Hi, I'd like a new kit for the robot range: a small motorized skier that a child of eight or older builds and then watches pole itself across the table. It has to push itself along with its poles, because that's the whole joke. Plan on 60,000 kits a year. The child puts it together by hand from no more than 15 pieces, with no tools or glue, and can pull it apart and build it again. No child should be able to get at gears or wires. We want to reuse the drive in other sports figures, so leave them some way to hold it from the sides.

It runs on two AAA alkalines (3 V) and should play for 6 hours on a set. On a smooth, level table it should cover a metre in 90 seconds or less. Kids will grab the arms while it runs, and that mustn't break or overheat anything. No piece longer than 135 mm, or it won't go in our small tray. Built, keep it under 140 mm to the top of the head, 90 mm wide and 150 g with cells. It has to pass EN 71 and EN 62115, so the cells sit behind a door that needs a screwdriver, and the screw stays with the door.

Factory cost should be 3.20 euros or less, without cells and box. We have our own assembly and soldering line and a packing hall. Around us are the usual toy trade suppliers: die casters, printers, spring makers, turning shops, moulders with their own toolrooms, stampers, rubber shops, and agents for motors, switches and screws.

The designer's answer:

## What one pole stroke asks

The shoulder axis stands 87 mm above the floor at rest. The pole balls must sweep a larger circle than that to push, and I choose 95 mm. With the ball's 3 mm radius counted, they then touch from 36.7 mm ahead of the shoulder to 36.7 mm behind it, a chord of 73 mm. Allowing for slip, I count on 65 mm a turn.

I budget 110 g with cells, or 1.08 N. With half of that on the balls at first touch, and friction of 0.3, the shoulder needs 0.54 N × (0.037 + 0.3 × 0.087 m) = 0.034 N m. I design for 0.04 N m.

Speed is limited by grip. At 60 rpm the balls move at 0.6 m/s and touch for 0.13 s. Friction can give a standing figure at most 0.3 × 9.81 × 0.13 = 0.38 m/s in that time, so they skid throughout. At 13 rpm they move at 0.13 m/s and can grip. At 80° a second, or 13.3 rpm, a turn takes 4.5 s, so a metre takes 1000 / 65 × 4.5 = 69 s.

## Choosing the layout

| Question | Chosen | Rejected, and why |
|---|---|---|
| Arm motion | Whole turns; the balls return through the air | Rocking on a crank: the balls drag forward too, so the figure needs a one-way catch |
| Support | One free 30 mm wheel in the boot, 1.8 mm below the sole | Plain sole: with half the weight on the balls, its drag cancels their push. Two wheels inside a 10 mm ski: about 10 mm across, and more pieces |
| Reduction | Worm 25:1, then 27:10 and 36:10, 243:1 in all | Spur gears only: five pairs at 3:1 for the same ratio |
| Motor position | Along the torso | Across it: 28.6 mm over nose and tail, against 20 mm between the gear case's walls |
| Who builds the drive | The factory, as a closed module | The child: about 25 more pieces, with gears and wires in reach |

The module is the torso, leaning 32.5° forward. Ski, head, arms and hip covers clip round it. A hollow lug on each side lets other figures hold it.

## One shaft for both arms

A flat-sided 130 motor with a slow winding runs at 3,900 rpm free and stalls at 2.6 mN m. I take the train at 30% efficiency in grease:

- A stroke needs 0.04 / (243 × 0.3) = 0.55 mN m.
- Fuse and cells cut the stall current from 0.43 A to 3 V / 9.4 Ω = 0.32 A. That leaves 1.9 mN m, or 0.14 N m at the shoulder. At 2.4 V it is about 0.11 N m.

The compound gears run on 2 mm steel pins. The output shaft runs in round journals, its own on the right and the ratchet's hub on the left. Flats 5 mm apart key both arms, so they stay in phase. The worm holds them when the motor stops.

## When a child grabs an arm

The worm can't be driven backwards. Without a clutch, 5 N on a pole tip is 0.47 N m, or 53 N on the last gear's teeth at 9 mm radius. At 2.4 mm of face, module 0.5 and a form factor of about 0.28 for the small pinion, that is 158 MPa, and the teeth break.

So the last gear drives the shaft through a ratchet. Six sprung pawls sit in a notched drum and let go at 6 × 2.8 N/mm × 0.70 mm × 7 mm = 0.082 N m. With a little friction I take 0.085. Tooth stress then stays near 28 MPa, which moulded acetal and nylon carry, so the cost aim rules out cut metal gears. On fresh cells the clutch slips before the motor stalls. At 2.4 V that isn't shown: friction of 0.1 on the pawls' 45° flanks can raise the slip to 0.082 × 1.1 / 0.9 = 0.10 N m, against a stall at 0.11. I must measure it, and thin the blades if it is that high.

## Joints for small hands

Ski and head are each two shells that close round a lug on the module. Their 2 mm pins touch only three crush ribs in each socket. That makes the force less sensitive to moulding scatter than a full press fit; I expect about 20 N a pin. Arms and hip covers snap over barbs with 35° backs, so they pull off again. Each pole snaps between three fingers that stand in the bays between its collars.

## Cells, fuse and leads

Two AAA cells lie side by side under the back door. A resettable fuse (holds 0.2 A, opens at 0.4 A) guards against a short. The slide switch is rated 0.5 A, above the stall current. There is no circuit board. Three soldered leads make the circuit; the two to the motor run in forks under the bay, clear of the gears, and no lead crosses a joint.

The door's screw has 4 mm of thread below a thin neck. It floats 4.4 mm in the door, so it leaves its boss. Its 2 mm thread behind a 1.7 mm hole is there to keep it with the door.

## Pieces and how they are made

At 60,000 a year, moulds pay for every plastic piece. Shells have 1.5 mm walls and are drawn across the body, with seams on the centre plane. Notches and barb undersides are formed where cavity and core meet, which saves slides. Only the worm needs a side core, for its bore.

| Pieces | Material | Process |
|---|---|---|
| Base, head and housing shells, arms, hip covers, poles, wheel, battery bay, door | ABS | Injection moulding |
| Worm, middle gear, ratchet, output shaft | Acetal | Injection moulding |
| Worm wheel, output gear | PA6, to run against acetal | Injection moulding |
| Two cell contacts, bridge contact | DC01 steel, nickel plated | Stamping |
| Two cell springs | Spring steel, nickel plated | Coiling |
| Motor, switch, fuse, capacitor, gear pins, screws, cells | – | Bought |

## Closing the module, then the kit

1. Press the worm on the motor and solder on the capacitor. Solder the springs to their contacts, then fit contacts, fuse and leads to the bay.
2. Into the left housing go the pins, shaft with clutch, worm wheel, motor, middle gear, switch and bay. Solder the free lead ends.
3. Close with the right half and three 2 × 8 screws. The left half's screw bosses are its dowels: one fits closely, one lies in a slot and one is loose, so moulding scatter doesn't jam them. Fit the cells and the door.
4. The child fits wheel and module between the base shells, closes the head, then presses on covers, arms and poles.

Cells change with one screw. Three more open the module for repair.

## Against the brief

| Target | Verdict |
|---|---|
| 15 pieces at most, no tools or glue | Met: 11 mouldings and the module. Only the cell door takes a screwdriver, as the brief asks |
| Built and pulled apart by a child | To be tested: about 20 N a pin, and the base has six, closed one after another. The ribs crush at the first build, so the grip after many builds needs measuring too |
| Gears and wires out of reach | Met for fingers while the battery door is screwed shut. With the hip covers off, windows about 2 mm wide under the pegs' barbs still let a thin probe in, and a motor lead runs right behind one: missed there. They need a shield inside before release, then a probe test |
| Reusable drive | Met: a hollow lug on each side, 3.8 × 8 mm and 3.6 mm high |
| Piece length 135 mm | Met: ski 120 mm |
| 140 mm to head, 90 mm wide | Met: 123 and 79 mm. Raised poles reach higher |
| 150 g | Met on estimate: 110 g budget, perhaps 123 g as drawn; to be weighed |
| 6 h on two AAA | To be tested: about 2.4 Wh / 0.4 W = 6 h at the motor's rated power, or 2.4 Wh / (3 V × 0.06 A) = 13 h at the mean current I expect |
| 1 m in 90 s | To be tested: 69 s estimated on fresh cells, but at 2.4 V the motor's free speed falls by a fifth, or 3.2 rpm at the arms, which gives up to 69 × 13.3 / 10.1 = 91 s; if a run shows that, the winding must be faster. A rough floor may take 120 s |
| Arms grabbed | To be tested: the clutch protects the teeth; heat needs a long run |
| EN 71, EN 62115 | Screwed door met. The screw's hold in the door isn't shown: it could be turned out as it was turned in, so pull and turn it loose, and narrow the hole if it comes out. The rest to be tested |
| 3.20 euros | Not costed. Served by moulded gears, a plain motor, no circuit board and few slides; pieces, mould share and assembly must be priced before release |

Trade-offs I accept:

- One narrow wheel bears a side slope of only about 4°.
- Each stroke rears the figure on its tail, which then drags.
- In damp, the nylon drum swells and the clutch may slip at 0.07 N m.
- A slipping clutch draws about 0.21 A, just above the fuse's holding current, so a long grab may open it.
- The middle pinion ends only 0.5 mm from the worm's crest.
- An arm also fits half a turn wrong, and is pulled off and put right.

design.py (build123d, millimetres) builds the pieces and their assembly, and ends with product, the parts list, where each made piece names the folder of its shop programs. Part 1 of 2:

FILE: design.py
"""Skier robot kit: a closed drive module whose cross shaft turns two arms with poles, on a ski with one free wheel."""
import functools
import math

from build123d import *


# The shells are drawn in profile: x back from the ski's nose, y up from the bottom of the wheel, z out to the left.
# The module has a leaning frame on the shoulder axis: x to its back, y to its top, z out to the left.
# Outlines are lists of corners (x, y, radius).

# Moulding
WALL, RIB, DRAFT, PIN_DRAFT, CROWN = 1.5, 1.0, 1.0, 0.6, 3  # head and thigh lean in from their seam by CROWN degrees
SHUT_OFF = 3  # lean of the windows' edges, where cavity and core shut on each other
COVE, RIB_COVE = 0.6, 0.4  # radii of the inside corners between walls, and at the roots of posts and ribs
LIP, LIP_HIGH, LIP_PLAY = 0.5, 0.8, 0.1  # tongue and rebate on the seams
SOCKET_D, SOCKET_BORE, SOCKET_SUNK, PIN_D, PIN_LONG = 4.1, 2.3, 1.8, 2.0, 3.0  # pins that hold the shells together
CRUSH_RIBS, CRUSH_LAND, PIN_GRIP = 3, 0.05, 0.1  # a pin touches only the crests of three V ribs in its socket, which crush: it goes in or out with about 20 N
SOCKET_CORE_D, SOCKET_TIE, POST_D = 1.5, (8, 1.2), 2.8
CATCH_PLAY, BARB_RAMP, BARB_LAND = 0.1, 35, 0.15  # the backs of the barbs are ramps: arms and hip covers pull off with about 20 N
GATE_DIMPLE_D, GATE_DIMPLE_DEEP = 1.8, 0.4  # sinks the pip of a pin gate

# Ski and legs
SKI_LONG, SKI_THICK, SKI_HALF, SKI_EDGE = 120, 10, 17.2, 2
SOLE, TIP_RISE, NOSE_RUN, TAIL_RUN = 1.8, 5, 23, 11.5
THIGH = [(63, 51, 0), (48, 33.2, 50), (36, 3.4, 8.5), (68, 19.8, 60), (89.8, 43.1, 9), (84.5, 56, 0)]
THIGH_HALF, THIGH_EDGE = 11, 2.5
BOOT = [(45.8, 7, 0), (98, 7, 0), (98, 23.8, 6.5), (68, 28.2, 0), (45.8, 21, 0)]
BOOT_HALF, BOOT_EDGE = 7.5, 1.2
CALF = [(66, 18, 0), (95, 18, 0), (86, 46, 0), (78, 42, 0), (66, 32, 0)]
CALF_HALF, CALF_EDGE = 5.6, 2.5
BASE_PINS = [(9, 10.1), (53, 6.8), (94, 6.8), (80.5, 41), (113, 10), (59.5, 36)]
BASE_TIES = (90, -90, -90, -90)  # the way in which a rib leaves each of the first sockets
CRADLE_GAP = 0.15
KNEE_POST_D, KNEE_POST_TOP = 3.6, 13.8

# Wheel
WHEEL_X, WHEEL_D, WHEEL_WIDE, WHEEL_EDGE, WHEEL_RIBS = 71.2, 30, 7, 0.3, 6
AXLE_D, AXLE_BORE, AXLE_PLAY, WHEEL_FLOAT, WHEEL_SLOT = 6, 3.2, 0.2, 0.15, 22  # the least play of a moulded running fit, so that the figure hardly leans on its wheel
AXLE_RIB = (11, 1.2)
WHEEL_AT, AXLE_ROOT, AXLE_SHOULDER = (WHEEL_X, WHEEL_D / 2), BOOT_HALF - WALL / 2, WHEEL_WIDE / 2 + WHEEL_FLOAT

# Module housing
SHOULDER, LEAN = (43.2, 88.3), 32.5
FRONT, BACK, TOP, BOTTOM = -12.2, 27.5, 16.5, -53.5
MIDDLE = (TOP + BOTTOM) / 2
CASE_HALF, CASE_CORNER, CASE_EDGE = 11.5, 11, 2.5
BELLY_RISE, BELLY_LONG, BELLY_HALF = 1.3, 44, 8.6
PACK_FRONT, PACK_LONG, PACK_HALF, PACK_CORNER, PACK_EDGE = 9, 59, 16, 6, 3.5
COLLAR_D, COLLAR_BORE, COLLAR_TOP = 13.4, 10, 17.5
LUG_X, LUG_STEM, LUG_PLATE, LUG_GAP = 5, (5, 3), (7.6, 4.5), 1.75  # (length, half width) of the neck and hip lugs
EYE_AT, EYE, EYE_SLOT, EYE_TOP = (23.5, 0), (3.8, 8), (1.8, 6), 19.6  # side sockets for the other models of the series
LATCH_Y, WINDOW, WINDOW_BACK, SLIT = (-7.3, -29.7), (2.9, 6), 23.9, (2.2, 0.8)
PEG_Y, PEG_D, PEG_BARB, PEG_CATCH, PEG_TIP, PEG_SLOT, PEG_FLAT = (-27.6, -42), 5.5, 0.35, 17.9, 19.8, 1.4, 2.1
BARB_WIDE, PLINTH_D, PLINTH_HIGH = 3.9, 9, 0.5
PEG_WINDOW, PEG_WINDOW_FROM, PEG_BACK = (5, 2), 1.6, 3.2  # the windows under the barbs, their distance from the peg's axis, and the width of a prong's back
CASE_SCREWS = [(14.8, 12), (-8.8, -20), (12.8, -50)]
SCREW_D, SCREW_LONG, SCREW_HEAD, SCREW_PILOT, SCREW_FREE, SCREW_BOSS, SCREW_WELL, SCREW_SEAT = 2, 8, 3.8, 1.6, 2.4, 4.4, 4.3, 4.6  # 2 mm tapping screws
SPIGOT_LONG, SPIGOT_PLAY, SPIGOT_SOCKET_D = 3.4, 0.1, 6.4  # the left half's screw bosses are its dowels: they enter the right half before the gear pins do
SPIGOT_FLOAT = 0.2  # only the dowel beside the gears fits all round; the top one floats by this much each way in a slot that points at it, and the bottom one in a wider round

# Head
SKULL = [(15.6, 89.2, 7), (25.6, 93.3, 4.5), (25.2, 110, 3), (32.2, 125.6, 4.5), (11, 123.6, 12), (5.5, 111.3, 11)]
SKULL_HALF, SKULL_EDGE = 10.6, 3
VISOR = [(2, 119.7, 0), (2, 104, 0), (9, 93.8, 0), (18.4, 103.4, 1), (16, 109, 6), (16, 114.1, 1)]
VISOR_PROUD = 0.5
EAR_AT, EAR_D, EAR_FACE_D, EAR_RIM, EAR_TOP = (26.2, 110.3), 14.2, 10.6, 11.3, 13.7
NECK_FROM, NECK_TO, NECK_HIGH, NECK_CORNER, NECK_HALF = -11, 11, 7.8, 3.5, 6.6
HEAD_PINS, HEAD_TIES = [(21, 118.5), (16, 103), (27, 108.7)], (100, -150)

# Arms: x from the shoulder to the elbow, the forearm along -y
ARM_POSE, KEY_ANGLE = 22.5, 32.5  # upper arm above level; the shaft's slot against the upper arm
HUB_D, HUB_FROM, HUB_TOP, HUB_BORE, SLEEVE_D = 17.2, 18, 29.6, 8.6, 9.7
UPPER_ARM, UPPER_WIDE, ARM_WALL = 33.6, 10.6, 1.3
RAMP_TOP = [(12, 22.6), (20, 32.8)]
RAMP_UNDER = [(14.6, HUB_FROM), (21.6, 27)]
UPPER_FROM, UPPER_TO = 6, 28  # the channel ends inside the walls of hub and elbow
GUSSET_Y, GUSSET_TO, GUSSET_TOP, HUB_RIBS = 2.3, 16.6, 27.6, 4
ELBOW_D, ELBOW_FROM, ELBOW_RIM, ELBOW_BOSS_D, ELBOW_FACE_D, ELBOW_TOP, ELBOW_BORE, ELBOW_FLOOR = 19.2, 27, 35.6, 15.2, 11.2, 39.5, 7.4, 30.5
FOREARM = [(4.3, -7, 0), (4.3, -11.6, 1), (6.1, -13, 1), (6.1, -24.5, 0)]  # one side
FOREARM_TOP, WRIST = 34.6, [(-19.5, ELBOW_FROM), (-21.5, 30)]
HAND_Z, PALM_WIDE, PALM_FROM, PALM_TO, PALM_CORNER = 32, 21.4, -23.6, -34.8, 5
PALM_RIM = {1: 3.6, -1: 3}  # to the outer and the inner side
FINGER_WIDE, FINGER_ROOT, FINGER_TIP, FINGER_OUT, FINGER_BARB, FINGER_STOP, FINGER_SQUEEZE = 4.2, -31.4, -48, 5.3, 0.3, 1.2, 0.03

# Poles: along z from the head
POLE_Y, POLE_LONG, POLE_D, BALL_D = -42.4, 72, 4.3, 6.2
KNOB_D, KNOB_LONG, KNOB_WEB = 9.2, 5.8, 2
KNOB_POCKET = (3.4, 6.4)
RING_D, RING_THICK, RING_FIRST, RING_PITCH, RINGS = 8, 1.4, 11.5, 6.5, 4

# Hip covers, in the module's frame
CAP_D, CAP_TOP, CAP_WELL, COVER_WALL = 14.6, 20.2, 6.6, 1.2
FUNNEL_LONG, FUNNEL_ANGLE = 1.2, 20  # closes the pegs' prongs under a thumb
LINK_WIDE, LINK_BEND, LINK_ANGLE, LINK_LONG, LINK_TOP = 4.4, -55.3, 12.5, 22.4, 14
PAD, PAD_TOP = (20.6, 11), 15.4
COVER_FROM = CASE_HALF + 0.05
KNEE = (-LINK_LONG * math.cos(math.radians(LINK_ANGLE)), LINK_BEND - LINK_LONG * math.sin(math.radians(LINK_ANGLE)))

# Gear train, 25 x 27/10 x 36/10 = 243:1. The gears and the clutch are drawn with z to the module's right
MODULE, PRESSURE, BACKLASH = 0.5, 20, 0.1
WORM_WHEEL_TEETH, MIDDLE_TEETH, OUTPUT_TEETH, PINION_TEETH = 25, 27, 36, 10
PINION_SHIFT, WHEEL_SHIFT, DEDENDUM, OUTPUT_ADDENDUM = 0.3, -0.1, 1.35, 1.15  # in modules; longer teeth make up for the output gear's play
WORM_PITCH_D, WORM_LONG, WORM_FROM, WORM_MESH, WORM_GRIP = 5, 7, 2.5, 7.2, 0.1
LEAD = math.pi * MODULE
MIDDLE_ANGLE, WORM_WHEEL_ANGLE, MOTOR_TILT = -101, -21, 10
GEAR_PIN_D, GEAR_PIN_LONG, GEAR_PIN_END, GEAR_BORE, GEAR_HUB_D, GEAR_BOSS_D = 2, 16, 10.1, 2.15, 3.7, 4
GEAR_PIN_GRIP, GEAR_PIN_PRESSED, GEAR_PIN_SEAT = 0.03, 2.9, 2.1  # pressed into the left half; the right half's seats slip over the free ends
GEARS_FROM, GEARS_TO, GEAR_FLOAT, WORM_WHEEL_HALF = -1.5, 8.3, 0.15, 1.5
MIDDLE_WHEEL_FROM, MIDDLE_PINION_FROM, OUTPUT_FROM, OUTPUT_TO = 6.2, 3.5, 2.6, 5.9  # the middle pinion ends clear of the worm's crest, also at the end of its float
WORM_WHEEL_GATE, MIDDLE_GATE, OUTPUT_GATE = 4.3, 3.8, 7  # radii of the gates' dimples, outside the faces that run

# Slip clutch
DRUM_D, DRUM_BORE, DRUM_FROM, DRUM_FLOOR, NOTCHES = 17.5, 14, -2, 1.9, 12
PAWLS, PAWL_DEEP, PAWL_LONG, PAWL_PRESS = 6, 0.65, 1.8, 0.06  # 45 degree flanks; drawn into their notches by PAWL_PRESS
BLADE_THICK, BLADE_ANGLE, BLADE_GAP = 0.85, 33, 0.2
RATCHET_HUB_D, RATCHET_FLOOR, KEY_PLAY, KEY_FIT, KEY_LAND = 8.8, 1.3, 0.1, 0.06, 2.9
RATCHET_TOP = DRUM_FLOOR - 0.05

# Output shaft
SHAFT_D, SHAFT_FLATS, SHAFT_COLLAR_D, JOURNAL_PLAY, BUSH_FROM = 6.8, 5, 8, 0.2, 9
SHAFT_POCKET, SHAFT_POCKET_PITCH, SHAFT_WEB = (5, 2.6), 6, 1.2
GATE_FLAT = SHAFT_D / 2 + 0.05
STUB_D, STUB_CATCH, STUB_TIP, STUB_SLOT, STUB_SLOT_FROM = 6.2, 20, 22, 1.5, 11.9

# 130 motor (the FA-130 can)
MOTOR_D, MOTOR_FLATS, MOTOR_LONG, MOTOR_NOSE, MOTOR_TAIL, MOTOR_SHAFT = 20.1, 15.1, 25, (6.15, 1.6), (10, 2), (2, 9.5)
CAN_PLAY, SEAT_PLAY, CAN_CRUSH, CAN_CRUSH_X = 0.4, 0.1, 0.04, 4  # nose and tail locate it, and V ribs on its flats keep it from rattling
TAG_X, TAG_Z, TAG_HIGH = 4, -23, 1.8
CRADLE_RIB = 1.3
CRADLE_RIBS = [(-13, 4.6, CRADLE_RIB / 2, 1.2), (-13, 10, -11.3, 5), (-14, 10, -19, 5), (-12, 10.5, -MOTOR_LONG - CRADLE_RIB / 2, 2)]  # from, to, place along the motor, z of the edge
SCREW_TIES = [[(90, 5, 1.2)], [(180, 5, 1.2), (MOTOR_TILT - 90, 4, 1.2)], [(270, 5, 1.2), (MOTOR_TILT + 90, 3, 2)]]  # webs from each screw's boss to the wall and the cradle: way, length, z of the edge

# Bay for two IEC R03 (AAA) cells; its frame has x to the right, y to the top, z to the back
CELL_D, CELL_LONG, CELL_Z = 10.3, 44.3, 20.4
BAY_HALF, BAY_TOP, BAY_FLOOR, BAY_RIM, BAY_WALL = 14.2, 7.4, 14, 23.8, 1.1
BAY_PLAY, BAY_LEDGE = 0.15, 1
STRIP, CONTACT_HIGH, CONTACT_SLOT, CONTACT_RIB, TAB_WIDE, TAB_LONG, TAB_HOLE, BARB = 0.3, 8, 0.45, 2.4, 2.4, 4.6, 1, 0.3
BUTTON_D, BUTTON_HIGH = 1.6, 0.6
SPRING_D, SPRING_WIRE, SPRING_COILS, SPRING_FITTED, SPRING_FREE = 3.6, 0.35, 4, 4.2, 6.8  # 1.8 to 3.1 N on cells of 43.3 to 44.5, within their minus flat of 4.3
BAY_INNER_TOP = BAY_TOP - BAY_WALL
BAY_INNER_BOTTOM = BAY_INNER_TOP - 2 * STRIP - BUTTON_HIGH - CELL_LONG - SPRING_FITTED
BAY_BOTTOM, BAY_DECK = BAY_INNER_BOTTOM - BAY_WALL, BAY_FLOOR + BAY_WALL
DIVIDER = 1.2
CELL_ROOM = BAY_HALF - BAY_WALL - DIVIDER / 2
CELL_X = (DIVIDER + CELL_ROOM) / 2
CONTACT_RIB_HIGH, CONTACT_FOOT = 5, BAY_DECK + COVE  # the contacts stand on the floors of their slots, above the rounded corner
BUTTON_AT = CELL_Z - CONTACT_FOOT

# Leads and fuse, under the bay's floor
WIRE_D, WIRE_X, FORK_Y, FORK_HIGH, FORK_GAP = 0.9, (5.5, 8.7), (-6, -24), 1.6, 0.8
FUSE_D, FUSE_THICK, FUSE_PITCH, FUSE_LEG_D, FUSE_LEG = 6.9, 3.1, 5.05, 0.5, 8.5
FUSE_X, FUSE_TIP = (FUSE_PITCH + TAB_HOLE - FUSE_LEG_D) / 2 - CELL_X, BAY_INNER_TOP + 0.6  # one leg lies in the plus contact's tab
FUSE_Y, TAB_END = FUSE_TIP - FUSE_LEG, CONTACT_FOOT - TAB_LONG + TAB_WIDE / 2
FUSE_PLAY, FUSE_RIB_LONG, FUSE_RIB_HIGH, FUSE_FORK_Y = 0.2, 4, 2.6, 4.2

# Door and switch
DOOR_TOP, DOOR_FROM, DOOR_GAP, DOOR_GRIP_Y = 8.7, BACK - WALL, 0.2, -41
DOOR_SCREW_Y, DOOR_SEAT = -47.3, 26.8  # the screw's head stands 1 proud of the door
DOOR_WEB, DOOR_HOLE, DOOR_CHAMBER, TONGUE = 1.6, 1.7, 2.3, (5, 1.2)
# The screw is turned once through the door's web, and its neck then floats there by 4.4. Its 4 of thread leave the bay's boss
# and draw back into the door's tube before they meet the web, so that the door slides off with the screw still in it
DOOR_SCREW_LONG, DOOR_SCREW_THREAD, DOOR_SCREW_NECK_D = 10, 4, 1.4
DOOR_SCREW_NECK = DOOR_SCREW_LONG - DOOR_SCREW_THREAD
DOOR_BOSS_TO, DOOR_BOSS_FROM = DOOR_SEAT - DOOR_SCREW_NECK, DOOR_SEAT - DOOR_SCREW_LONG - 0.4
SWITCH_Y, SWITCH_BODY, SWITCH_FACE, SWITCH_TRAVEL, LEVER, LEVER_TOP = 13, (8.6, 3.6, 3.6), 25.8, 2, 2, 30
SWITCH_PITCH = 2.5


def polar(length, angle, start=(0, 0)):
    return start[0] + length * math.cos(math.radians(angle)), start[1] + length * math.sin(math.radians(angle))


def centres(teeth):
    return MODULE * ((teeth + PINION_TEETH) / 2 + PINION_SHIFT + WHEEL_SHIFT)


MIDDLE_AT = polar(centres(OUTPUT_TEETH), MIDDLE_ANGLE)
WORM_WHEEL_AT = polar(centres(MIDDLE_TEETH), WORM_WHEEL_ANGLE, MIDDLE_AT)
GEAR_PINS = [MIDDLE_AT, WORM_WHEEL_AT]
MESH_AT = polar((MODULE * WORM_WHEEL_TEETH + WORM_PITCH_D) / 2, 180 + MOTOR_TILT, WORM_WHEEL_AT)
MOTOR_AT = polar(WORM_MESH, MOTOR_TILT - 90, MESH_AT)

IN_PROFILE = Pos(*SHOULDER) * Rot(0, 0, LEAN)  # the module's frame among the shells
IN_CRADLE = Pos(*MOTOR_AT) * Rot(0, 0, MOTOR_TILT)  # the motor's front face in the module, its shaft along y
FROM_BACK = Plane(origin=(0, 0, 0), x_dir=(0, 0, -1), z_dir=(1, 0, 0)).location  # the bay's frame in the module
MOTOR_AXES = Rot(-90, 0, 0)


# ---------------------------------------------------------------- sketches and features

def outline(corners, inset=0):
    """A polygon with rounded corners, moved in by inset."""
    with BuildSketch() as sketch:
        points = [corner[:2] for corner in corners]
        clockwise = sum((b[0] - a[0]) * (b[1] + a[1]) for a, b in zip(points, points[1:] + points[:1])) > 0
        Polygon(*(points[::-1] if clockwise else points), align=None)
        for x, y, *radius in corners:
            if any(radius):
                fillet(sketch.vertices().sort_by_distance((x, y, 0))[0], *radius)
        if inset:
            offset(amount=-inset, kind=Kind.INTERSECTION)
    return sketch.sketch


def span(x0, x1, y0, y1, radius=0):
    return outline([(x0, y0, radius), (x1, y0, radius), (x1, y1, radius), (x0, y1, radius)])


def rectangle(at, size, radius=0):
    return span(at[0] - size[0] / 2, at[0] + size[0] / 2, at[1] - size[1] / 2, at[1] + size[1] / 2, radius)


def double_d(d, flats, angle=0):
    with BuildSketch() as sketch:
        Circle(d / 2)
        Rectangle(flats, d + 1, rotation=angle, mode=Mode.INTERSECT)
    return sketch.sketch


def pad(sketch, z0, z1, edge=0, taper=DRAFT):
    """The sketch drawn from z0 to z1, narrowing by its draft, with the far edge rounded."""
    with BuildPart() as part:
        extrude(Pos(0, 0, z0) * sketch, abs(z1 - z0), dir=(0, 0, 1))
        if taper:
            draft(part.faces().sort_by(Axis.Z)[1:-1], Plane.XY.offset(z0), taper)
        if edge:
            fillet(part.faces().sort_by(Axis.Z)[-1].edges(), edge)
        if z1 < z0:
            mirror(about=Plane.XY.offset(z0), mode=Mode.REPLACE)
    return part.part


def across(sketch, plane, start, end):
    """A side profile drawn straight through, along the plane's normal."""
    with BuildPart() as part:
        extrude(plane.offset(start) * sketch, end - start, dir=plane.z_dir)
    return part.part


def turned(profile, at=(0, 0)):
    """Corners (radius, z, rounding) revolved about the upright through at."""
    with BuildPart() as part:
        revolve(Pos(*at) * (Plane.XZ * outline(profile)), Axis((*at, 0), (0, 0, 1)))
    return part.part


def stud(at, d, tip, root, taper=PIN_DRAFT, lead=0, edge=0, cove=0):
    """A round post or core pin, d across at its tip and wider toward its root. lead chamfers the tip; a negative one flares the root.
    edge rounds the tip, and cove blends the root into the wall that it stands on."""
    way, r = math.copysign(1, root - tip), d / 2
    wide = r + abs(root - tip) * math.tan(math.radians(taper))
    start = [(r - lead, tip), (r, tip + way * lead)] if lead > 0 else [(r, tip, edge)]
    end = [(wide, root + way * lead), (wide - lead, root)] if lead < 0 else [(wide, root, cove)]
    foot = [(wide + cove + 0.05, root), (wide, root + way * cove)] if cove else []
    return turned([(0, tip), *start, *end, *foot, (0, root + way * cove)], at)


def coved(room, radius=COVE):
    """A hollow with all its edges rounded, but for those of its mouth, which lies lowest."""
    with BuildPart() as part:
        add(room)
        fillet(part.edges() - part.edges().group_by(Axis.Z)[0], radius)
    return part.part


def ramp(high):
    """The length over which the back of a barb rises by high."""
    return high / math.tan(math.radians(BARB_RAMP))


def barbs(d, high, catch, tip):
    """The barbs of a split peg: its own round, moved out to each side by high, between a ramp that rises from catch and a lead-in that runs to the tip."""
    out = math.copysign(1, tip)
    foot, crest = catch - out * ramp(0.2), catch + out * ramp(high)
    with BuildPart() as part:
        for way in (1, -1):
            add(turned([(0, foot), (d / 2 - high - 0.2, foot), (d / 2, crest), (d / 2, crest + out * BARB_LAND), (d / 2 - high - 0.3, tip), (0, tip)], (0, way * high)))
    return part.part


def vee(at, angle, high=0.4):
    """The section of a crush rib: a right-angled V with its edge at a point, which opens toward angle."""
    return outline([at, *[polar(high * math.sqrt(2), angle + way * 45, at) for way in (1, -1)]])


def gate_dimple(radius, face):
    """A dimple on +x in the face at that height."""
    return stud((radius, 0), GATE_DIMPLE_D - 0.2, face - math.copysign(GATE_DIMPLE_DEEP, face), face, 14)


def seam(form, side):
    """The tongue that stands out of a left shell's rim, or the rebate that takes it in the right shell."""
    play = LIP_PLAY if side == "right" else 0
    with BuildSketch() as band:
        add(footprint(form(WALL - LIP - play)))
        add(footprint(form(WALL + 3 * play)), mode=Mode.SUBTRACT)
    with BuildPart() as part:
        extrude(band.sketch, LIP_HIGH + 2 * play, dir=(0, 0, 1 if play else -1))
    return part.part


def footprint(solid):
    return [-face for face in solid.faces().filter_by(Plane.XY).filter_by_position(Axis.Z, -0.001, 0.001)]


def pin_posts(form, places, ties, side):
    """Sockets with their tie ribs in the left shell, or posts with pins in the right, grown from the inside of the form."""
    long, thick = SOCKET_TIE
    with BuildPart() as cores:
        add([stud(at, SOCKET_CORE_D, SKI_HALF, SOCKET_SUNK) for at in places])
        add(form(WALL), mode=Mode.INTERSECT)
    with BuildPart() as part:
        add([stud(at, SOCKET_D, SOCKET_SUNK, SKI_HALF) if side == "left" else stud(at, POST_D, -SOCKET_SUNK, SKI_HALF) for at in places])
        if side == "left":
            add([pad(Pos(*at) * Rot(0, 0, angle) * span(0, long, -thick / 2, thick / 2), SKI_HALF, SOCKET_SUNK + 1.5, taper=PIN_DRAFT) for at, angle in zip(places, ties)])
        add(form(WALL / 2), mode=Mode.INTERSECT)
        if side == "left":
            add(cores.part, mode=Mode.SUBTRACT)
        for at in places:
            if side == "left":
                with BuildSketch(Plane.XY.offset(SOCKET_SUNK)):
                    with Locations(at):
                        Circle(SOCKET_BORE / 2)
                    add([vee(polar((PIN_D - PIN_GRIP - CRUSH_LAND) / 2, angle, at), angle) for angle in range(0, 360, 360 // CRUSH_RIBS)], mode=Mode.SUBTRACT)
                    with Locations(at):
                        Circle((PIN_D - PIN_GRIP) / 2)
                extrude(amount=PIN_LONG + 0.2, mode=Mode.SUBTRACT)
                add(stud(at, PIN_D - 0.2, SOCKET_SUNK + 0.6, SOCKET_SUNK, 0, -0.45), mode=Mode.SUBTRACT)
            else:
                add([stud(at, POST_D, -SOCKET_SUNK, 0), stud(at, PIN_D, -SOCKET_SUNK - PIN_LONG, -SOCKET_SUNK, 0, 0.3)])
    return part.part


def right_hand(left):
    with BuildPart() as part:
        mirror(left, about=Plane.XY)
    return part.part


# ---------------------------------------------------------------- ski, legs and wheel

def ski_outline(inset):
    r, level = SKI_THICK / 2, SOLE + SKI_THICK / 2
    nose, tail = r + NOSE_RUN, SKI_LONG - r - TAIL_RUN
    with BuildSketch() as sketch:
        with BuildLine():
            TangentArc((nose, level), (r, level + TIP_RISE), tangent=(-1, 0))
            Line((nose, level), (tail, level))
            TangentArc((tail, level), (SKI_LONG - r, level + TIP_RISE), tangent=(1, 0))
            offset(amount=r - inset, side=Side.BOTH)
        make_face()
    face = sketch.face()
    return face if face.normal_at().Z > 0 else -face


def case_outline(inset, back=BACK + 8):
    return outline([(FRONT, BOTTOM, CASE_CORNER), (back, BOTTOM), (back, TOP), (FRONT, TOP, CASE_CORNER)], inset)


def rounding(edge, inset):
    return max(edge - inset, 0.5)


def lug_notch(y):
    """The notch in a shell's wall that closes round the stem of the module's lug at y."""
    return pad(rectangle((LUG_X, y), (LUG_STEM[0] + 0.3, 2 * LUG_GAP + 2)), -LIP_HIGH - 0.1, LUG_STEM[1] + 0.1, taper=SHUT_OFF).moved(IN_PROFILE)


def wheel_slot():
    return pad(rectangle((WHEEL_X, SOLE + 1), (WHEEL_SLOT, 4)), -LIP_HIGH - 0.1, WHEEL_WIDE / 2 + 0.8, taper=SHUT_OFF)


@functools.cache
def base_form(inset=0):
    """Half of the ski, boot, calf and thigh, solid; with an inset, the room inside."""
    with BuildPart() as part:
        add(pad(outline(THIGH, inset), 0, THIGH_HALF - inset, rounding(THIGH_EDGE, inset), CROWN))
        add(pad(outline(CALF, inset), 0, CALF_HALF - inset, rounding(CALF_EDGE, inset)))
        cradle = case_outline(-CRADLE_GAP - inset - (THIGH_HALF + 1) * math.tan(math.radians(PIN_DRAFT)))
        add(pad(cradle, THIGH_HALF + 1, -1, taper=PIN_DRAFT).moved(IN_PROFILE), mode=Mode.SUBTRACT)
        if inset == WALL:
            under_module = (IN_PROFILE * Pos(LUG_X, BOTTOM, THIGH_HALF)).position
            fillet(part.faces().sort_by(Axis.Z)[-1].edges().sort_by_distance(under_module)[0], COVE)
        add(pad(outline(BOOT, inset), 0, BOOT_HALF - inset, rounding(BOOT_EDGE, inset)))
        add(pad(ski_outline(inset), 0, SKI_HALF - inset, rounding(SKI_EDGE, inset)))
    return part.part


@functools.cache
def base_body():
    knee = tuple((IN_PROFILE * Pos(*KNEE)).position)[:2]
    with BuildPart() as web:
        add(pad(span(WHEEL_X - SOCKET_TIE[1] / 2, WHEEL_X + SOCKET_TIE[1] / 2, SOLE, WHEEL_D / 2), SKI_HALF, AXLE_SHOULDER + 1, taper=PIN_DRAFT))
        add(base_form(WALL / 2), mode=Mode.INTERSECT)
    with BuildPart() as part:
        add(base_form())
        add(base_form(WALL), mode=Mode.SUBTRACT)
        # four ribs that the wheel's hub runs against, and a web from the axle down to the sole
        add(web.part)
        add([pad(Pos(*WHEEL_AT) * Rot(0, 0, angle) * rectangle((0, 0), AXLE_RIB), AXLE_ROOT, AXLE_SHOULDER, taper=PIN_DRAFT) for angle in (45, 135)])
        # the post for the knee pad
        add(stud(knee, KNEE_POST_D, KNEE_POST_TOP, THIGH_HALF - 0.5, 0, 0.3))
        add(stud(knee, 1.6, THIGH_HALF, KNEE_POST_TOP), mode=Mode.SUBTRACT)
    return part.part


def base_shell(side):
    with BuildPart() as part:
        add(base_body())
        add(seam(base_form, side), mode=Mode.ADD if side == "left" else Mode.SUBTRACT)
        add([wheel_slot(), lug_notch(BOTTOM)], mode=Mode.SUBTRACT)
        add(pin_posts(base_form, BASE_PINS, BASE_TIES, side))
        # the wheel's axle is hollow, and a pin of the right shell carries its free end
        if side == "left":
            add(stud(WHEEL_AT, AXLE_D - 2 * AXLE_SHOULDER * math.tan(math.radians(PIN_DRAFT)), -AXLE_SHOULDER, AXLE_ROOT, lead=0.3))
            add(stud(WHEEL_AT, AXLE_BORE - 0.1, AXLE_ROOT - 1, -AXLE_SHOULDER, lead=-0.3), mode=Mode.SUBTRACT)
        else:
            add([stud(WHEEL_AT, AXLE_BORE + 1, AXLE_SHOULDER, AXLE_ROOT), stud(WHEEL_AT, AXLE_BORE - 0.1, 0, AXLE_SHOULDER, lead=0.3)])
    return part.part


def make_base_left():
    return base_shell("left")


def make_base_right():
    return right_hand(base_shell("right"))


def make_wheel():
    r, half, bore = WHEEL_D / 2, WHEEL_WIDE / 2, (AXLE_D + AXLE_PLAY) / 2
    lean, web, hub = half * math.tan(math.radians(PIN_DRAFT)), WALL / 2, bore + 1.15
    with BuildPart() as part:
        add(turned([(bore, 0), (r, 0), (r - lean, half, WHEEL_EDGE), (r - WALL + lean, half), (r - WALL, web), (hub + lean, web), (hub, half), (bore + 0.3, half), (bore + lean, half - 0.3)]))
        rib = pad(span(hub - 0.5, r - 1, -RIB / 2, RIB / 2), 0, half - 0.2)
        with PolarLocations(0, WHEEL_RIBS):
            add(rib)
        mirror(about=Plane.XY)
    return part.part


# ---------------------------------------------------------------- head

@functools.cache
def head_form(inset=0):
    under = TOP + CRADLE_GAP
    neck = outline([(NECK_FROM, under), (NECK_TO, under), (NECK_TO, under + NECK_HIGH, NECK_CORNER), (NECK_FROM, under + NECK_HIGH)], inset)
    r, slope = EAR_D / 2 - inset, EAR_RIM * math.tan(math.radians(DRAFT))
    with BuildPart() as part:
        add(pad(outline(SKULL, inset), 0, SKULL_HALF - inset, rounding(SKULL_EDGE, inset), CROWN))
        add(turned([(0, 0), (r, 0), (r - slope, EAR_RIM - inset / 2), (EAR_FACE_D / 2 - inset / 2, EAR_TOP - inset), (0, EAR_TOP - inset)], EAR_AT))
        add(pad(neck, 0, NECK_HALF - inset, rounding(1.5, inset)).moved(IN_PROFILE))
    return part.part


def head_shell(side):
    with BuildPart() as part:
        add(pad(outline(SKULL, -VISOR_PROUD), 0, SKULL_HALF + VISOR_PROUD, SKULL_EDGE + VISOR_PROUD, CROWN))
        add(pad(outline(VISOR), 0, SKULL_HALF + VISOR_PROUD, VISOR_PROUD - 0.05), mode=Mode.INTERSECT)
        add(head_form())
        add(head_form(WALL), mode=Mode.SUBTRACT)
        add(seam(head_form, side), mode=Mode.ADD if side == "left" else Mode.SUBTRACT)
        add(lug_notch(TOP), mode=Mode.SUBTRACT)
        add(pin_posts(head_form, HEAD_PINS, HEAD_TIES, side))
    return part.part


def make_head_left():
    return head_shell("left")


def make_head_right():
    return right_hand(head_shell("right"))


# ---------------------------------------------------------------- arms and poles

ALONG_ARM = Plane(origin=(0, 0, 0), x_dir=(1, 0, 0), z_dir=(0, -1, 0))  # sketches in x and z
ALONG_FOREARM = Plane.YZ.offset(UPPER_ARM)  # sketches in y and z
FINGERS = [(-RING_PITCH, 1), (0, -1), (RING_PITCH, 1)]  # place across the palm, side of the pole


def forearm_outline(inset=0):
    return Pos(UPPER_ARM, 0) * outline(FOREARM + [(-x, y, r) for x, y, r in reversed(FOREARM)], inset)


def palm_outline(inset=0, end=PALM_TO):
    half = PALM_WIDE / 2
    return Pos(UPPER_ARM, 0) * outline([(-half, end, 2), (half, end, 2), (half, PALM_FROM, PALM_CORNER), (-half, PALM_FROM, PALM_CORNER)], inset)


def finger(x, side):
    """One finger on its plinth, with a seat for the pole between a barb with a lead-in and a stop. The barb is a ramp: the pole is moved to other collars by hand."""
    seat, mouth = POLE_D / 2, POLE_D / 2 - FINGER_BARB
    back = [(FINGER_ROOT + 0.6, -1), (FINGER_ROOT - 1.2, FINGER_OUT, 2), (POLE_Y - 0.5, FINGER_OUT, 8), (FINGER_TIP, FINGER_OUT - 0.8, 1), (FINGER_TIP, -1)]
    under = [(FINGER_TIP - 1, seat + 0.9), (POLE_Y - 2.6, mouth), (POLE_Y, mouth), (POLE_Y + 1, FINGER_STOP), (POLE_Y + 2.6, FINGER_STOP), (POLE_Y + 3.6, seat + 0.2),
             (PALM_TO - 1.6, seat + 0.2, 1), (PALM_TO + 0.4, 0), (FINGER_ROOT + 2, 0), (FINGER_ROOT + 2, -2), (FINGER_TIP - 1, -2)]
    back, under = (outline([(y, HAND_Z + side * z, *r) for y, z, *r in corners]) for corners in (back, under))
    with BuildPart() as part:
        for way in (1, -1):
            add(pad(back, x, x + way * FINGER_WIDE / 2, 0.7, 0).moved(ALONG_FOREARM.location))
        add(across(under, ALONG_FOREARM, x - FINGER_WIDE, x + FINGER_WIDE), mode=Mode.SUBTRACT)
        with Locations((UPPER_ARM + x, POLE_Y, HAND_Z)):
            Cylinder(seat - FINGER_SQUEEZE, 2 * FINGER_WIDE, rotation=(0, 90, 0), mode=Mode.SUBTRACT)
        add(finger_groove(x, side), mode=Mode.SUBTRACT)
        add(pad(span(UPPER_ARM + x - 2.9, UPPER_ARM + x + 2.9, PALM_TO + 0.1, FINGER_ROOT + 1.2, 0.9), HAND_Z, HAND_Z + side * 2.2, 0.4))
    return part.part


def finger_groove(x, side):
    return pad(span(UPPER_ARM + x - 0.8, UPPER_ARM + x + 0.8, FINGER_TIP + 2.2, PALM_TO - 0.6, COVE + 0.1), HAND_Z, HAND_Z + side * (FINGER_OUT - 1.6), COVE)


@functools.cache
def arm_hollows():
    """What is cored out of the arm from its inner side: the hub between its ribs, the elbow and the two channels between."""
    hub, elbow, tube, boss = HUB_D / 2 - ARM_WALL, ELBOW_D / 2 - ARM_WALL, HUB_BORE / 2 + 1.2, ELBOW_BORE / 2 + 1.2
    (x0, z0), (x1, z1) = RAMP_TOP
    under = outline([(UPPER_FROM, HUB_FROM - 1), (UPPER_FROM, z0 - ARM_WALL), (x0 + 0.6, z0 - ARM_WALL, 1), (x1 + 0.6, z1 - ARM_WALL, 1),
                     (UPPER_TO, z1 - ARM_WALL), (UPPER_TO, HUB_FROM - 1)])
    elbow_wall = stud((UPPER_ARM, 0), ELBOW_D, HUB_FROM - 2, ELBOW_TOP)
    with BuildPart() as upper:
        add(pad(span(UPPER_FROM, UPPER_TO, -UPPER_WIDE / 2 + ARM_WALL, UPPER_WIDE / 2 - ARM_WALL), HUB_FROM - 1, z1))
        add(across(under, ALONG_ARM, -UPPER_WIDE, UPPER_WIDE), mode=Mode.INTERSECT)
        add([stud((0, 0), HUB_D, HUB_FROM - 2, HUB_TOP).rotate(Axis.Z, 180), elbow_wall], mode=Mode.SUBTRACT)
    with BuildPart() as fore:
        add(pad(forearm_outline(ARM_WALL), ELBOW_FROM - 1, FOREARM_TOP - ARM_WALL))
        add([elbow_wall, pad(palm_outline(-0.2), FOREARM_TOP, HUB_FROM - 2)], mode=Mode.SUBTRACT)
    rib = pad(span(tube - 1, hub + 1, -RIB / 2, RIB / 2), HUB_TOP - 1, HUB_FROM - 1, taper=PIN_DRAFT)
    with BuildPart() as pockets:
        add(turned([(tube, HUB_FROM - 1), (hub, HUB_FROM - 1), (hub - 0.2, HUB_TOP - WALL), (tube + 0.2, HUB_TOP - WALL)]))
        with PolarLocations(0, HUB_RIBS, start_angle=45):
            add(rib, mode=Mode.SUBTRACT)
    with BuildPart() as part:
        add([coved(upper.part), coved(fore.part), coved(pockets.part)])
        add(turned([(0, ELBOW_FROM - 1), (elbow, ELBOW_FROM - 1), (elbow - 0.15, ELBOW_RIM - WALL, COVE), (boss + 1.5, ELBOW_RIM - WALL, COVE), (boss + 1.3, ELBOW_RIM + 1, COVE - 0.1),
                    (boss + 0.1, ELBOW_RIM + 1, COVE - 0.1), (boss, ELBOW_FLOOR - ARM_WALL, 1), (0, ELBOW_FLOOR - ARM_WALL)], (UPPER_ARM, 0)))
    return part.part


@functools.cache
def make_arm_left():
    (x0, z0), (x1, z1) = RAMP_TOP
    hub, elbow, boss = HUB_D / 2, ELBOW_D / 2, ELBOW_BOSS_D / 2
    with BuildPart() as part:
        # upper arm: a channel that ramps outward, with two gussets
        flank = outline([(UPPER_FROM, HUB_FROM - 2), (UPPER_TO, HUB_FROM - 2), (UPPER_TO, z1), (x1, z1, 2), (x0, z0, 1), (UPPER_FROM, z0)])
        add([pad(flank, 0, way * UPPER_WIDE / 2, 1, 0).moved(ALONG_ARM.location) for way in (1, -1)])
        add(across(outline([(RAMP_UNDER[0][0], 0), *RAMP_UNDER, (UPPER_ARM, ELBOW_FROM), (UPPER_ARM, 0)]), ALONG_ARM, -UPPER_WIDE, UPPER_WIDE), mode=Mode.SUBTRACT)
        add(pad(span(0, UPPER_ARM, -UPPER_WIDE / 2, UPPER_WIDE / 2), HUB_FROM, z1 + 1), mode=Mode.INTERSECT)
        for y in (-GUSSET_Y, GUSSET_Y):
            add(pad(span(UPPER_FROM + 1, GUSSET_TO, y - 0.6, y + 0.6), z0 - 0.5, GUSSET_TOP))
        # forearm, cut back at the wrist
        add(pad(forearm_outline(), ELBOW_FROM, FOREARM_TOP, 0.6))
        add(across(outline([*WRIST, (PALM_FROM - 2, WRIST[1][1]), (PALM_FROM - 2, ELBOW_FROM - 1), (WRIST[0][0], ELBOW_FROM - 1)]), ALONG_FOREARM, -8, 8), mode=Mode.SUBTRACT)
        # shoulder hub and elbow boss
        add(turned([(0, HUB_FROM), (hub, HUB_FROM), (hub - 0.2, HUB_TOP - 0.9, 0.5), (hub - 1.1, HUB_TOP, 0.5), (0, HUB_TOP)]))
        add(turned([(0, ELBOW_FROM), (elbow, ELBOW_FROM), (elbow - 0.15, ELBOW_RIM, 1), (boss, ELBOW_RIM), (boss - 0.1, ELBOW_RIM + 1.8, 0.6),
                    (ELBOW_FACE_D / 2, ELBOW_TOP, 0.6), (0, ELBOW_TOP)], (UPPER_ARM, 0)))
        # palm: a tray to each side of a middle web
        for side in (1, -1):
            add(pad(palm_outline(), HAND_Z, HAND_Z + side * PALM_RIM[side], 0.7))
            add(pad(palm_outline(ARM_WALL + 0.1, PALM_TO - 5), HAND_Z + side * (PALM_RIM[side] + 0.1), HAND_Z + side * WALL / 2, 0.4), mode=Mode.SUBTRACT)
        add(arm_hollows(), mode=Mode.SUBTRACT)
        for x, side in FINGERS:
            add(finger(x, side))
        # the sleeve keys on the shaft's flats, and the barbs' ramps catch on the floor of the bore; a firm pull takes the arm off again
        add(stud((0, 0), SLEEVE_D - 0.15, CASE_HALF + 0.3, HUB_FROM, lead=0.4, cove=RIB_COVE))
        add(stud((0, 0), HUB_BORE - 0.3, STUB_CATCH - CATCH_PLAY, HUB_TOP, lead=-0.3, edge=RIB_COVE), mode=Mode.SUBTRACT)
        add(pad(double_d(STUB_D + 0.18, SHAFT_FLATS + 0.18 + KEY_PLAY, KEY_ANGLE), CASE_HALF, STUB_CATCH, taper=PIN_DRAFT), mode=Mode.SUBTRACT)
        add(turned([(0, CASE_HALF), (STUB_D / 2 + 0.7, CASE_HALF), (SHAFT_FLATS / 2 - 0.1, CASE_HALF + 1.4), (0, CASE_HALF + 1.4)]), mode=Mode.SUBTRACT)
        add(stud((UPPER_ARM, 0), ELBOW_BORE - 0.2, ELBOW_FLOOR, ELBOW_TOP, lead=-0.3, edge=COVE), mode=Mode.SUBTRACT)
    return part.part


def make_arm_right():
    return right_hand(make_arm_left())


def make_pole():
    r, ring, knob = POLE_D / 2, RING_D / 2, KNOB_D / 2
    profile = [(0, 0), (knob, 0.1, 0.5), (knob, KNOB_LONG - 0.1, 0.5), (r, KNOB_LONG, 0.4)]
    for z in (RING_FIRST + k * RING_PITCH for k in range(RINGS)):
        profile += [(r, z - RING_THICK / 2 - 0.05, 0.4), (ring, z - RING_THICK / 2 + 0.05, 0.5), (ring, z + RING_THICK / 2 - 0.05, 0.5), (r, z + RING_THICK / 2 + 0.05, 0.4)]
    ball = POLE_LONG - BALL_D / 2
    with BuildPart() as part:
        add(turned([*profile, (r, ball), (0, ball)]))
        with Locations((0, 0, ball)):
            Sphere(BALL_D / 2)
        # the knob is cored from both sides down to a web
        for side in (1, -1):
            add(pad(rectangle((-KNOB_LONG / 2, 0), KNOB_POCKET, 0.4), side * (knob + 0.1), side * KNOB_WEB / 2).moved(Rot(0, 90, 0)), mode=Mode.SUBTRACT)
    return part.part


# ---------------------------------------------------------------- hip covers

def stadium(d):
    with BuildSketch() as sketch:
        with Locations((0, sum(PEG_Y) / 2)):
            SlotCenterToCenter(PEG_Y[0] - PEG_Y[1], d, rotation=90)
    return sketch.sketch


def knee_pad(inset, z0, z1):
    with BuildPart() as part:
        for z, less in ((z0, inset), (z1, inset + 0.15)):
            with BuildSketch(Plane.XY.offset(z)):
                with Locations(KNEE):
                    Ellipse(PAD[0] / 2 - less, PAD[1] / 2 - less, rotation=LINK_ANGLE)
        loft()
        if not inset:
            fillet(part.faces().sort_by(Axis.Z)[-1].edges(), 0.6)
    return part.part

def link_outline(inset=0):
    half, drop = LINK_WIDE / 2, LINK_WIDE / 2 * math.tan(math.radians(45 - LINK_ANGLE / 2))
    end = polar(PAD[0] / 2 - 2, LINK_ANGLE, KNEE)
    return outline([(-half, PEG_Y[1] - 5), (-half, LINK_BEND + drop, 0.8), polar(half, LINK_ANGLE + 90, end), polar(half, LINK_ANGLE - 90, end),
                    (half, LINK_BEND - drop, 4), (half, PEG_Y[1] - 5)], inset)


@functools.cache
def cover_hollows():
    with BuildPart() as part:
        add(pad(link_outline(COVER_WALL), COVER_FROM - 1, LINK_TOP - COVER_WALL))
        add(pad(stadium(CAP_D), COVER_FROM - 1, CAP_TOP, taper=0), mode=Mode.SUBTRACT)
        add(knee_pad(-0.1, COVER_FROM - 1, PAD_TOP), mode=Mode.SUBTRACT)
        add(pad(stadium(CAP_D - 2 * COVER_WALL), COVER_FROM - 1, CAP_TOP - WALL, taper=2))
        add(knee_pad(COVER_WALL, COVER_FROM - 1, PAD_TOP - COVER_WALL))
    return part.part


@functools.cache
def make_hip_cover_left():
    seat = CASE_HALF + PLINTH_HIGH
    with BuildPart() as part:
        add(pad(stadium(CAP_D), COVER_FROM, CAP_TOP, 0.7, taper=2))
        add(pad(link_outline(), COVER_FROM, LINK_TOP, 0.6))
        add(knee_pad(0, COVER_FROM, PAD_TOP))
        add(cover_hollows(), mode=Mode.SUBTRACT)
        add(pad(span(-RIB / 2, RIB / 2, PEG_Y[1], PEG_Y[0]), CAP_TOP - 1, seat + 1, taper=PIN_DRAFT))
        for y in PEG_Y:
            add(turned([(0, seat), (PEG_D / 2 + 1.4, seat), (CAP_WELL / 2 + 1, PEG_CATCH - 1), (CAP_WELL / 2 + 1.1, CAP_TOP - 1), (0, CAP_TOP - 1)], (0, y)))
            add([stud((0, y), PEG_D + 0.1, PEG_CATCH, seat), stud((0, y), PEG_D + 0.15, seat + FUNNEL_LONG, seat, FUNNEL_ANGLE)], mode=Mode.SUBTRACT)
            add(stud((0, y), CAP_WELL, PEG_CATCH - CATCH_PLAY, CAP_TOP, lead=-0.15), mode=Mode.SUBTRACT)
        add(stud(KNEE, KNEE_POST_D + 2, COVER_FROM, PAD_TOP - 0.5))
        add(stud(KNEE, KNEE_POST_D + 0.2, PAD_TOP - COVER_WALL, COVER_FROM, 0, -0.2), mode=Mode.SUBTRACT)
    return part.part


def make_hip_cover_right():
    return right_hand(make_hip_cover_left())


# ---------------------------------------------------------------- module housing

def belly(inset):
    """The shallow arc that swells out of the module's front."""
    r, half = (BELLY_LONG**2 / 4 + BELLY_RISE**2) / (2 * BELLY_RISE), BELLY_HALF - inset
    with BuildPart() as part:
        add(turned([(r - 8, 0), (r - inset, 0), (r - inset - half * math.tan(math.radians(DRAFT)), half - 1), (r - inset - 2, half + 0.8), (r - 8, half + 0.8)], (FRONT - BELLY_RISE + r, MIDDLE)))
        add(pad(span(FRONT - 5, 0, MIDDLE - BELLY_LONG / 2 - 1, MIDDLE + BELLY_LONG / 2 + 1), 0, CASE_HALF), mode=Mode.INTERSECT)
    return part.part


@functools.cache
def case_form(inset=0, back=BACK):
    """Half of the module, solid: the gear case, its belly and the wider battery pack."""
    low, high = MIDDLE - PACK_LONG / 2, MIDDLE + PACK_LONG / 2
    pack = outline([(PACK_FRONT, low, PACK_CORNER), (BACK + 8, low), (BACK + 8, high), (PACK_FRONT, high, PACK_CORNER)], inset)
    with BuildPart() as part:
        add(pad(case_outline(inset), 0, CASE_HALF - inset, rounding(CASE_EDGE, inset)))
        add(belly(inset))
        add(pad(pack, 0, PACK_HALF - inset, rounding(PACK_EDGE, inset)))
        add(pad(span(FRONT - 5, back - inset, BOTTOM - 5, TOP + 5), 0, PACK_HALF + 1, taper=PIN_DRAFT), mode=Mode.INTERSECT)
    return part.part


def door_opening():
    lean = (PACK_HALF + 1) * math.tan(math.radians(PIN_DRAFT))
    return pad(span(DOOR_FROM - 0.05 - lean, BACK + 5, BOTTOM - 5, DOOR_TOP + lean), PACK_HALF + 1, -LIP_HIGH - 0.1, taper=PIN_DRAFT)


def door_wedge():
    """The leaning steel that shuts off the door's opening. Its top end leaves a shallow step behind the opening's edge."""
    low, high = -LIP_HIGH - 0.1, PACK_HALF - WALL
    foot = DOOR_FROM - 0.2 + (high - low) * math.tan(math.radians(SHUT_OFF))
    with BuildPart() as part:
        add(pad(span(BAY_RIM, foot, BOTTOM + WALL, TOP), low, high, taper=SHUT_OFF))
        add(pad(span(DOOR_FROM - 0.7, BACK, BOTTOM, DOOR_TOP + 0.35), low, high, taper=PIN_DRAFT), mode=Mode.INTERSECT)
        add(case_form(WALL, BACK + WALL) + pad(case_outline(WALL), 0, low, taper=0), mode=Mode.INTERSECT)
    return part.part


def lever_slot():
    return pad(rectangle((BACK - WALL / 2, SWITCH_Y), (WALL + 2, LEVER + 0.6)), -LIP_HIGH - 0.1, (LEVER + SWITCH_TRAVEL) / 2 + 0.4, taper=SHUT_OFF)


def peg_windows(top=PEG_CATCH):
    """The steel that reaches through the wall to form the underside of the pegs' barbs. It leans all round, and a groove in it leaves each prong its full back."""
    root = CASE_HALF - WALL - 0.1
    with BuildPart() as part:
        for y in PEG_Y:
            add([pad(rectangle((0, y + way * (PEG_WINDOW_FROM + PEG_WINDOW[1] / 2)), PEG_WINDOW), root, top, taper=SHUT_OFF) for way in (1, -1)])
            add(pad(rectangle((0, y), (PEG_BACK, 2 * PEG_FLAT)), PEG_TIP, root, taper=PIN_DRAFT), mode=Mode.SUBTRACT)
    return part.part


def screw_wells():
    return [stud(at, SCREW_WELL, SCREW_SEAT, PACK_HALF + 1) for at in CASE_SCREWS]


def peg():
    """Two prongs whose barbs are ramped both ways: the cover is pushed on and pulled off."""
    wide = PEG_D + 2
    with BuildPart() as part:
        add(barbs(PEG_D, PEG_BARB, PEG_CATCH, PEG_TIP - 0.4))
        add(pad(rectangle((0, 0), (BARB_WIDE, wide)), PEG_CATCH, PEG_TIP), mode=Mode.INTERSECT)
        add(turned([(0, CASE_HALF), (PEG_D / 2, CASE_HALF), (PEG_D / 2 - 0.08, PEG_TIP, 1.3), (0, PEG_TIP)]))
    return part.part


def lug(y, way):
    """The T-shaped lug at the neck (way 1) or the hips (way -1)."""
    (stem, stem_half), (plate, plate_half) = LUG_STEM, LUG_PLATE
    with BuildPart() as part:
        add(pad(rectangle((LUG_X, y + way * (LUG_GAP + WALL / 2)), (plate, WALL)), 0, plate_half))
        fillet(part.faces().sort_by(Axis.Z)[-1].edges().filter_by(Axis.Y), 2)
        add(pad(rectangle((LUG_X, y + way * LUG_GAP / 2), (stem, LUG_GAP + 1)), 0, stem_half, taper=SHUT_OFF))
        add(pad(rectangle((LUG_X, y + way * LUG_GAP / 2), (stem - 2.4, LUG_GAP - 0.4)), 0, stem_half - 1.2), mode=Mode.SUBTRACT)
    return part.part


def motor_can(can_play=0, seat_play=0):
    """The motor's outside; with play, the room that the cradle leaves for it."""
    with BuildPart() as part:
        extrude(double_d(MOTOR_D + can_play, MOTOR_FLATS + can_play, 90), -MOTOR_LONG)
        add(stud((0, 0), MOTOR_NOSE[0] + seat_play, MOTOR_NOSE[1], 0, 0))
        add(stud((0, 0), MOTOR_TAIL[0] + seat_play, -MOTOR_LONG - MOTOR_TAIL[1], -MOTOR_LONG, 0))
    return part.part


@functools.cache
def case_ribs():
    """The motor's cradle, the switch's pocket, and the seat, stops and ledges of the battery bay."""
    roof = CASE_HALF - WALL / 2
    switch_front, switch_low = SWITCH_FACE - SWITCH_BODY[2], SWITCH_Y - SWITCH_BODY[1] / 2
    with BuildPart() as part:
        for x0, x1, y, low in CRADLE_RIBS:
            add(pad(span(x0, x1, y - CRADLE_RIB / 2, y + CRADLE_RIB / 2), PACK_HALF, low, taper=PIN_DRAFT).moved(IN_CRADLE))
        add(motor_can(CAN_PLAY, SEAT_PLAY).moved(IN_CRADLE * MOTOR_AXES), mode=Mode.SUBTRACT)
        for _, _, y, _ in CRADLE_RIBS[1:3]:
            add([across(vee((x, MOTOR_FLATS / 2 - CAN_CRUSH), 90), Plane.XZ, -y - RIB / 2, -y + RIB / 2).moved(IN_CRADLE) for x in (-CAN_CRUSH_X, CAN_CRUSH_X)])
        add(pad(span(switch_front - 1.2, BACK, switch_low - 1.2, switch_low), roof, 2, taper=PIN_DRAFT))
        add(pad(span(switch_front - 1.2, switch_front, switch_low - 1, TOP), roof, 3.2, taper=PIN_DRAFT))
        add(pad(span(switch_front - 1, BACK, SWITCH_Y - 0.55, SWITCH_Y + 0.55), roof, SWITCH_BODY[0] / 2 + 0.1, taper=PIN_DRAFT))
        for y in (0, 2 * MIDDLE):
            add(pad(span(PACK_FRONT, BAY_FLOOR, y - 0.55, y + 0.55), PACK_HALF - WALL / 2, CASE_HALF - WALL, taper=PIN_DRAFT))
        # at each end of the bay, a stop, and a ledge over its rim that shuts the contacts in
        for end, stop, ledge in ((TOP, BAY_TOP + BAY_PLAY, BAY_INNER_TOP - BAY_LEDGE), (BOTTOM, BAY_BOTTOM - BAY_PLAY, BAY_INNER_BOTTOM + BAY_LEDGE)):
            for x, y in ((CELL_Z - 1.6, stop), (BAY_RIM + BAY_PLAY, ledge)):
                add(pad(span(x, x + RIB, y, end), PACK_HALF - WALL / 2, CASE_HALF, taper=PIN_DRAFT))
        add(case_form(WALL / 2), mode=Mode.INTERSECT)
    return part.part


def bush_bore(side):
    """The ratchet's hub runs in the left bush, and the shaft's own round in the right."""
    return (RATCHET_HUB_D if side == "left" else SHAFT_D) + JOURNAL_PLAY


def gear_boss_face(side):
    return (-GEARS_FROM if side == "left" else GEARS_TO) + GEAR_FLOAT


def spigot_seats(d, tip, root):
    """A slot, a close round and a free round for the three dowels, d across at tip and wider toward root."""
    top, middle, bottom = CASE_SCREWS
    with BuildSketch() as slot:
        with Locations(top):
            SlotCenterToCenter(2 * SPIGOT_FLOAT, d + 2 * abs(root - tip) * math.tan(math.radians(PIN_DRAFT)), rotation=math.degrees(math.atan2(top[1] - middle[1], top[0] - middle[0])))
    return [pad(slot.sketch, root, tip, taper=PIN_DRAFT), stud(middle, d, tip, root), stud(bottom, d + 2 * SPIGOT_FLOAT, tip, root)]


def case_posts(side):
    """Screw bosses, the bosses of the gear pins and the shaft's bush."""
    with BuildPart() as part:
        add([stud(at, SCREW_BOSS, -SPIGOT_LONG, PACK_HALF) for at in CASE_SCREWS] if side == "left" else spigot_seats(SPIGOT_SOCKET_D, LIP_HIGH + 2 * LIP_PLAY, PACK_HALF))
        for at, ties in zip(CASE_SCREWS, SCREW_TIES):
            add([pad(Pos(*at) * Rot(0, 0, angle) * span(0, long, -1.5, 1.5), CASE_HALF, low, taper=PIN_DRAFT) for angle, long, low in ties])
        add([stud(at, GEAR_BOSS_D, gear_boss_face(side), CASE_HALF) for at in GEAR_PINS])
        add(stud((0, 0), bush_bore(side) + 2.4, BUSH_FROM, CASE_HALF))
        add(case_form(WALL / 3), mode=Mode.INTERSECT)
        if side == "left":
            add([stud(at, SCREW_BOSS, -SPIGOT_LONG, 0, lead=0.3) for at in CASE_SCREWS])
            # a wall that shuts the fuse in against the bay's floor, away from the gears
            guard = TAB_END - FUSE_THICK / 2 - FUSE_PLAY
            add(pad(span(guard - 1.2, guard, FUSE_Y - FUSE_D / 2, FUSE_Y + FUSE_D / 2), CASE_HALF - WALL / 2, 1, taper=PIN_DRAFT))
    return part.part


@functools.cache
def case_body():
    with BuildPart() as part:
        add(case_form())
        add(case_form(WALL), mode=Mode.SUBTRACT)
        add([case_ribs(), lug(TOP, 1), lug(BOTTOM, -1)])
        # the shoulder's collar
        add(turned([(COLLAR_BORE / 2, CASE_HALF - 0.5), (COLLAR_D / 2, CASE_HALF - 0.5), (COLLAR_D / 2 - 0.1, COLLAR_TOP, 0.5), (COLLAR_BORE / 2 + 0.1, COLLAR_TOP, 0.3)]))
        # split pegs for the hip cover
        add(pad(stadium(PLINTH_D), CASE_HALF - 0.5, CASE_HALF + PLINTH_HIGH))
        split_peg = peg()
        with Locations(*[(0, y) for y in PEG_Y]):
            add(split_peg)
        add([pad(rectangle((0, y), (PEG_D + 1, PEG_SLOT + 0.1)), PEG_TIP + 0.1, CASE_HALF) for y in PEG_Y], mode=Mode.SUBTRACT)
        add(peg_windows(), mode=Mode.SUBTRACT)
        # side socket, and the windows for the bay's latches
        add(pad(rectangle(EYE_AT, EYE, 0.6), PACK_HALF - 0.5, EYE_TOP, 0.3))
        add(pad(rectangle(EYE_AT, EYE_SLOT), EYE_TOP + 0.1, PACK_HALF), mode=Mode.SUBTRACT)
        with BuildSketch(Plane.XY.offset(PACK_HALF - WALL)):
            for y in LATCH_Y:
                add(rectangle((WINDOW_BACK - WINDOW[0] / 2, y), WINDOW))
                for way in (1, -1):
                    add(rectangle((WINDOW_BACK - WINDOW[0] - SLIT[0] / 2, y + way * (WINDOW[1] - SLIT[1]) / 2), SLIT))
        extrude(amount=WALL, mode=Mode.SUBTRACT)
    return part.part


def case_shell(side):
    with BuildPart() as part:
        add(case_body())
        add(case_posts(side))
        add(seam(case_form, side), mode=Mode.ADD if side == "left" else Mode.SUBTRACT)
        add([door_opening(), door_wedge(), lever_slot()], mode=Mode.SUBTRACT)
        add(stud((0, 0), bush_bore(side), CASE_HALF + 0.5, BUSH_FROM, 0, -RIB_COVE if side == "left" else -0.2), mode=Mode.SUBTRACT)
        # screws go in from the right; each gear pin is pressed down onto a step in the left half
        if side == "left":
            floor, pressed = GEAR_PIN_LONG - GEAR_PIN_END, GEAR_PIN_D - GEAR_PIN_GRIP
            add([stud(at, SCREW_PILOT - 0.15, CASE_HALF - WALL, -SPIGOT_LONG, lead=-0.3) for at in CASE_SCREWS], mode=Mode.SUBTRACT)
            for at in GEAR_PINS:
                add([stud(at, pressed, floor, floor - GEAR_PIN_PRESSED, 0), stud(at, pressed, floor - GEAR_PIN_PRESSED, gear_boss_face(side), 2, -0.2),
                     stud(at, GEAR_PIN_D - 0.7, CASE_HALF - WALL, floor)], mode=Mode.SUBTRACT)
        else:
            add(spigot_seats(SCREW_BOSS + SPIGOT_PLAY, SPIGOT_LONG, 0), mode=Mode.SUBTRACT)
            add([stud(at, SCREW_FREE, SCREW_SEAT, SPIGOT_LONG, 0) for at in CASE_SCREWS] + screw_wells(), mode=Mode.SUBTRACT)
            add([stud(at, GEAR_PIN_SEAT, GEAR_PIN_END + 0.3, gear_boss_face(side), 0, -0.4) for at in GEAR_PINS], mode=Mode.SUBTRACT)
    return part.part


def make_housing_left():
    return case_shell("left")


def make_housing_right():
    return right_hand(case_shell("right"))
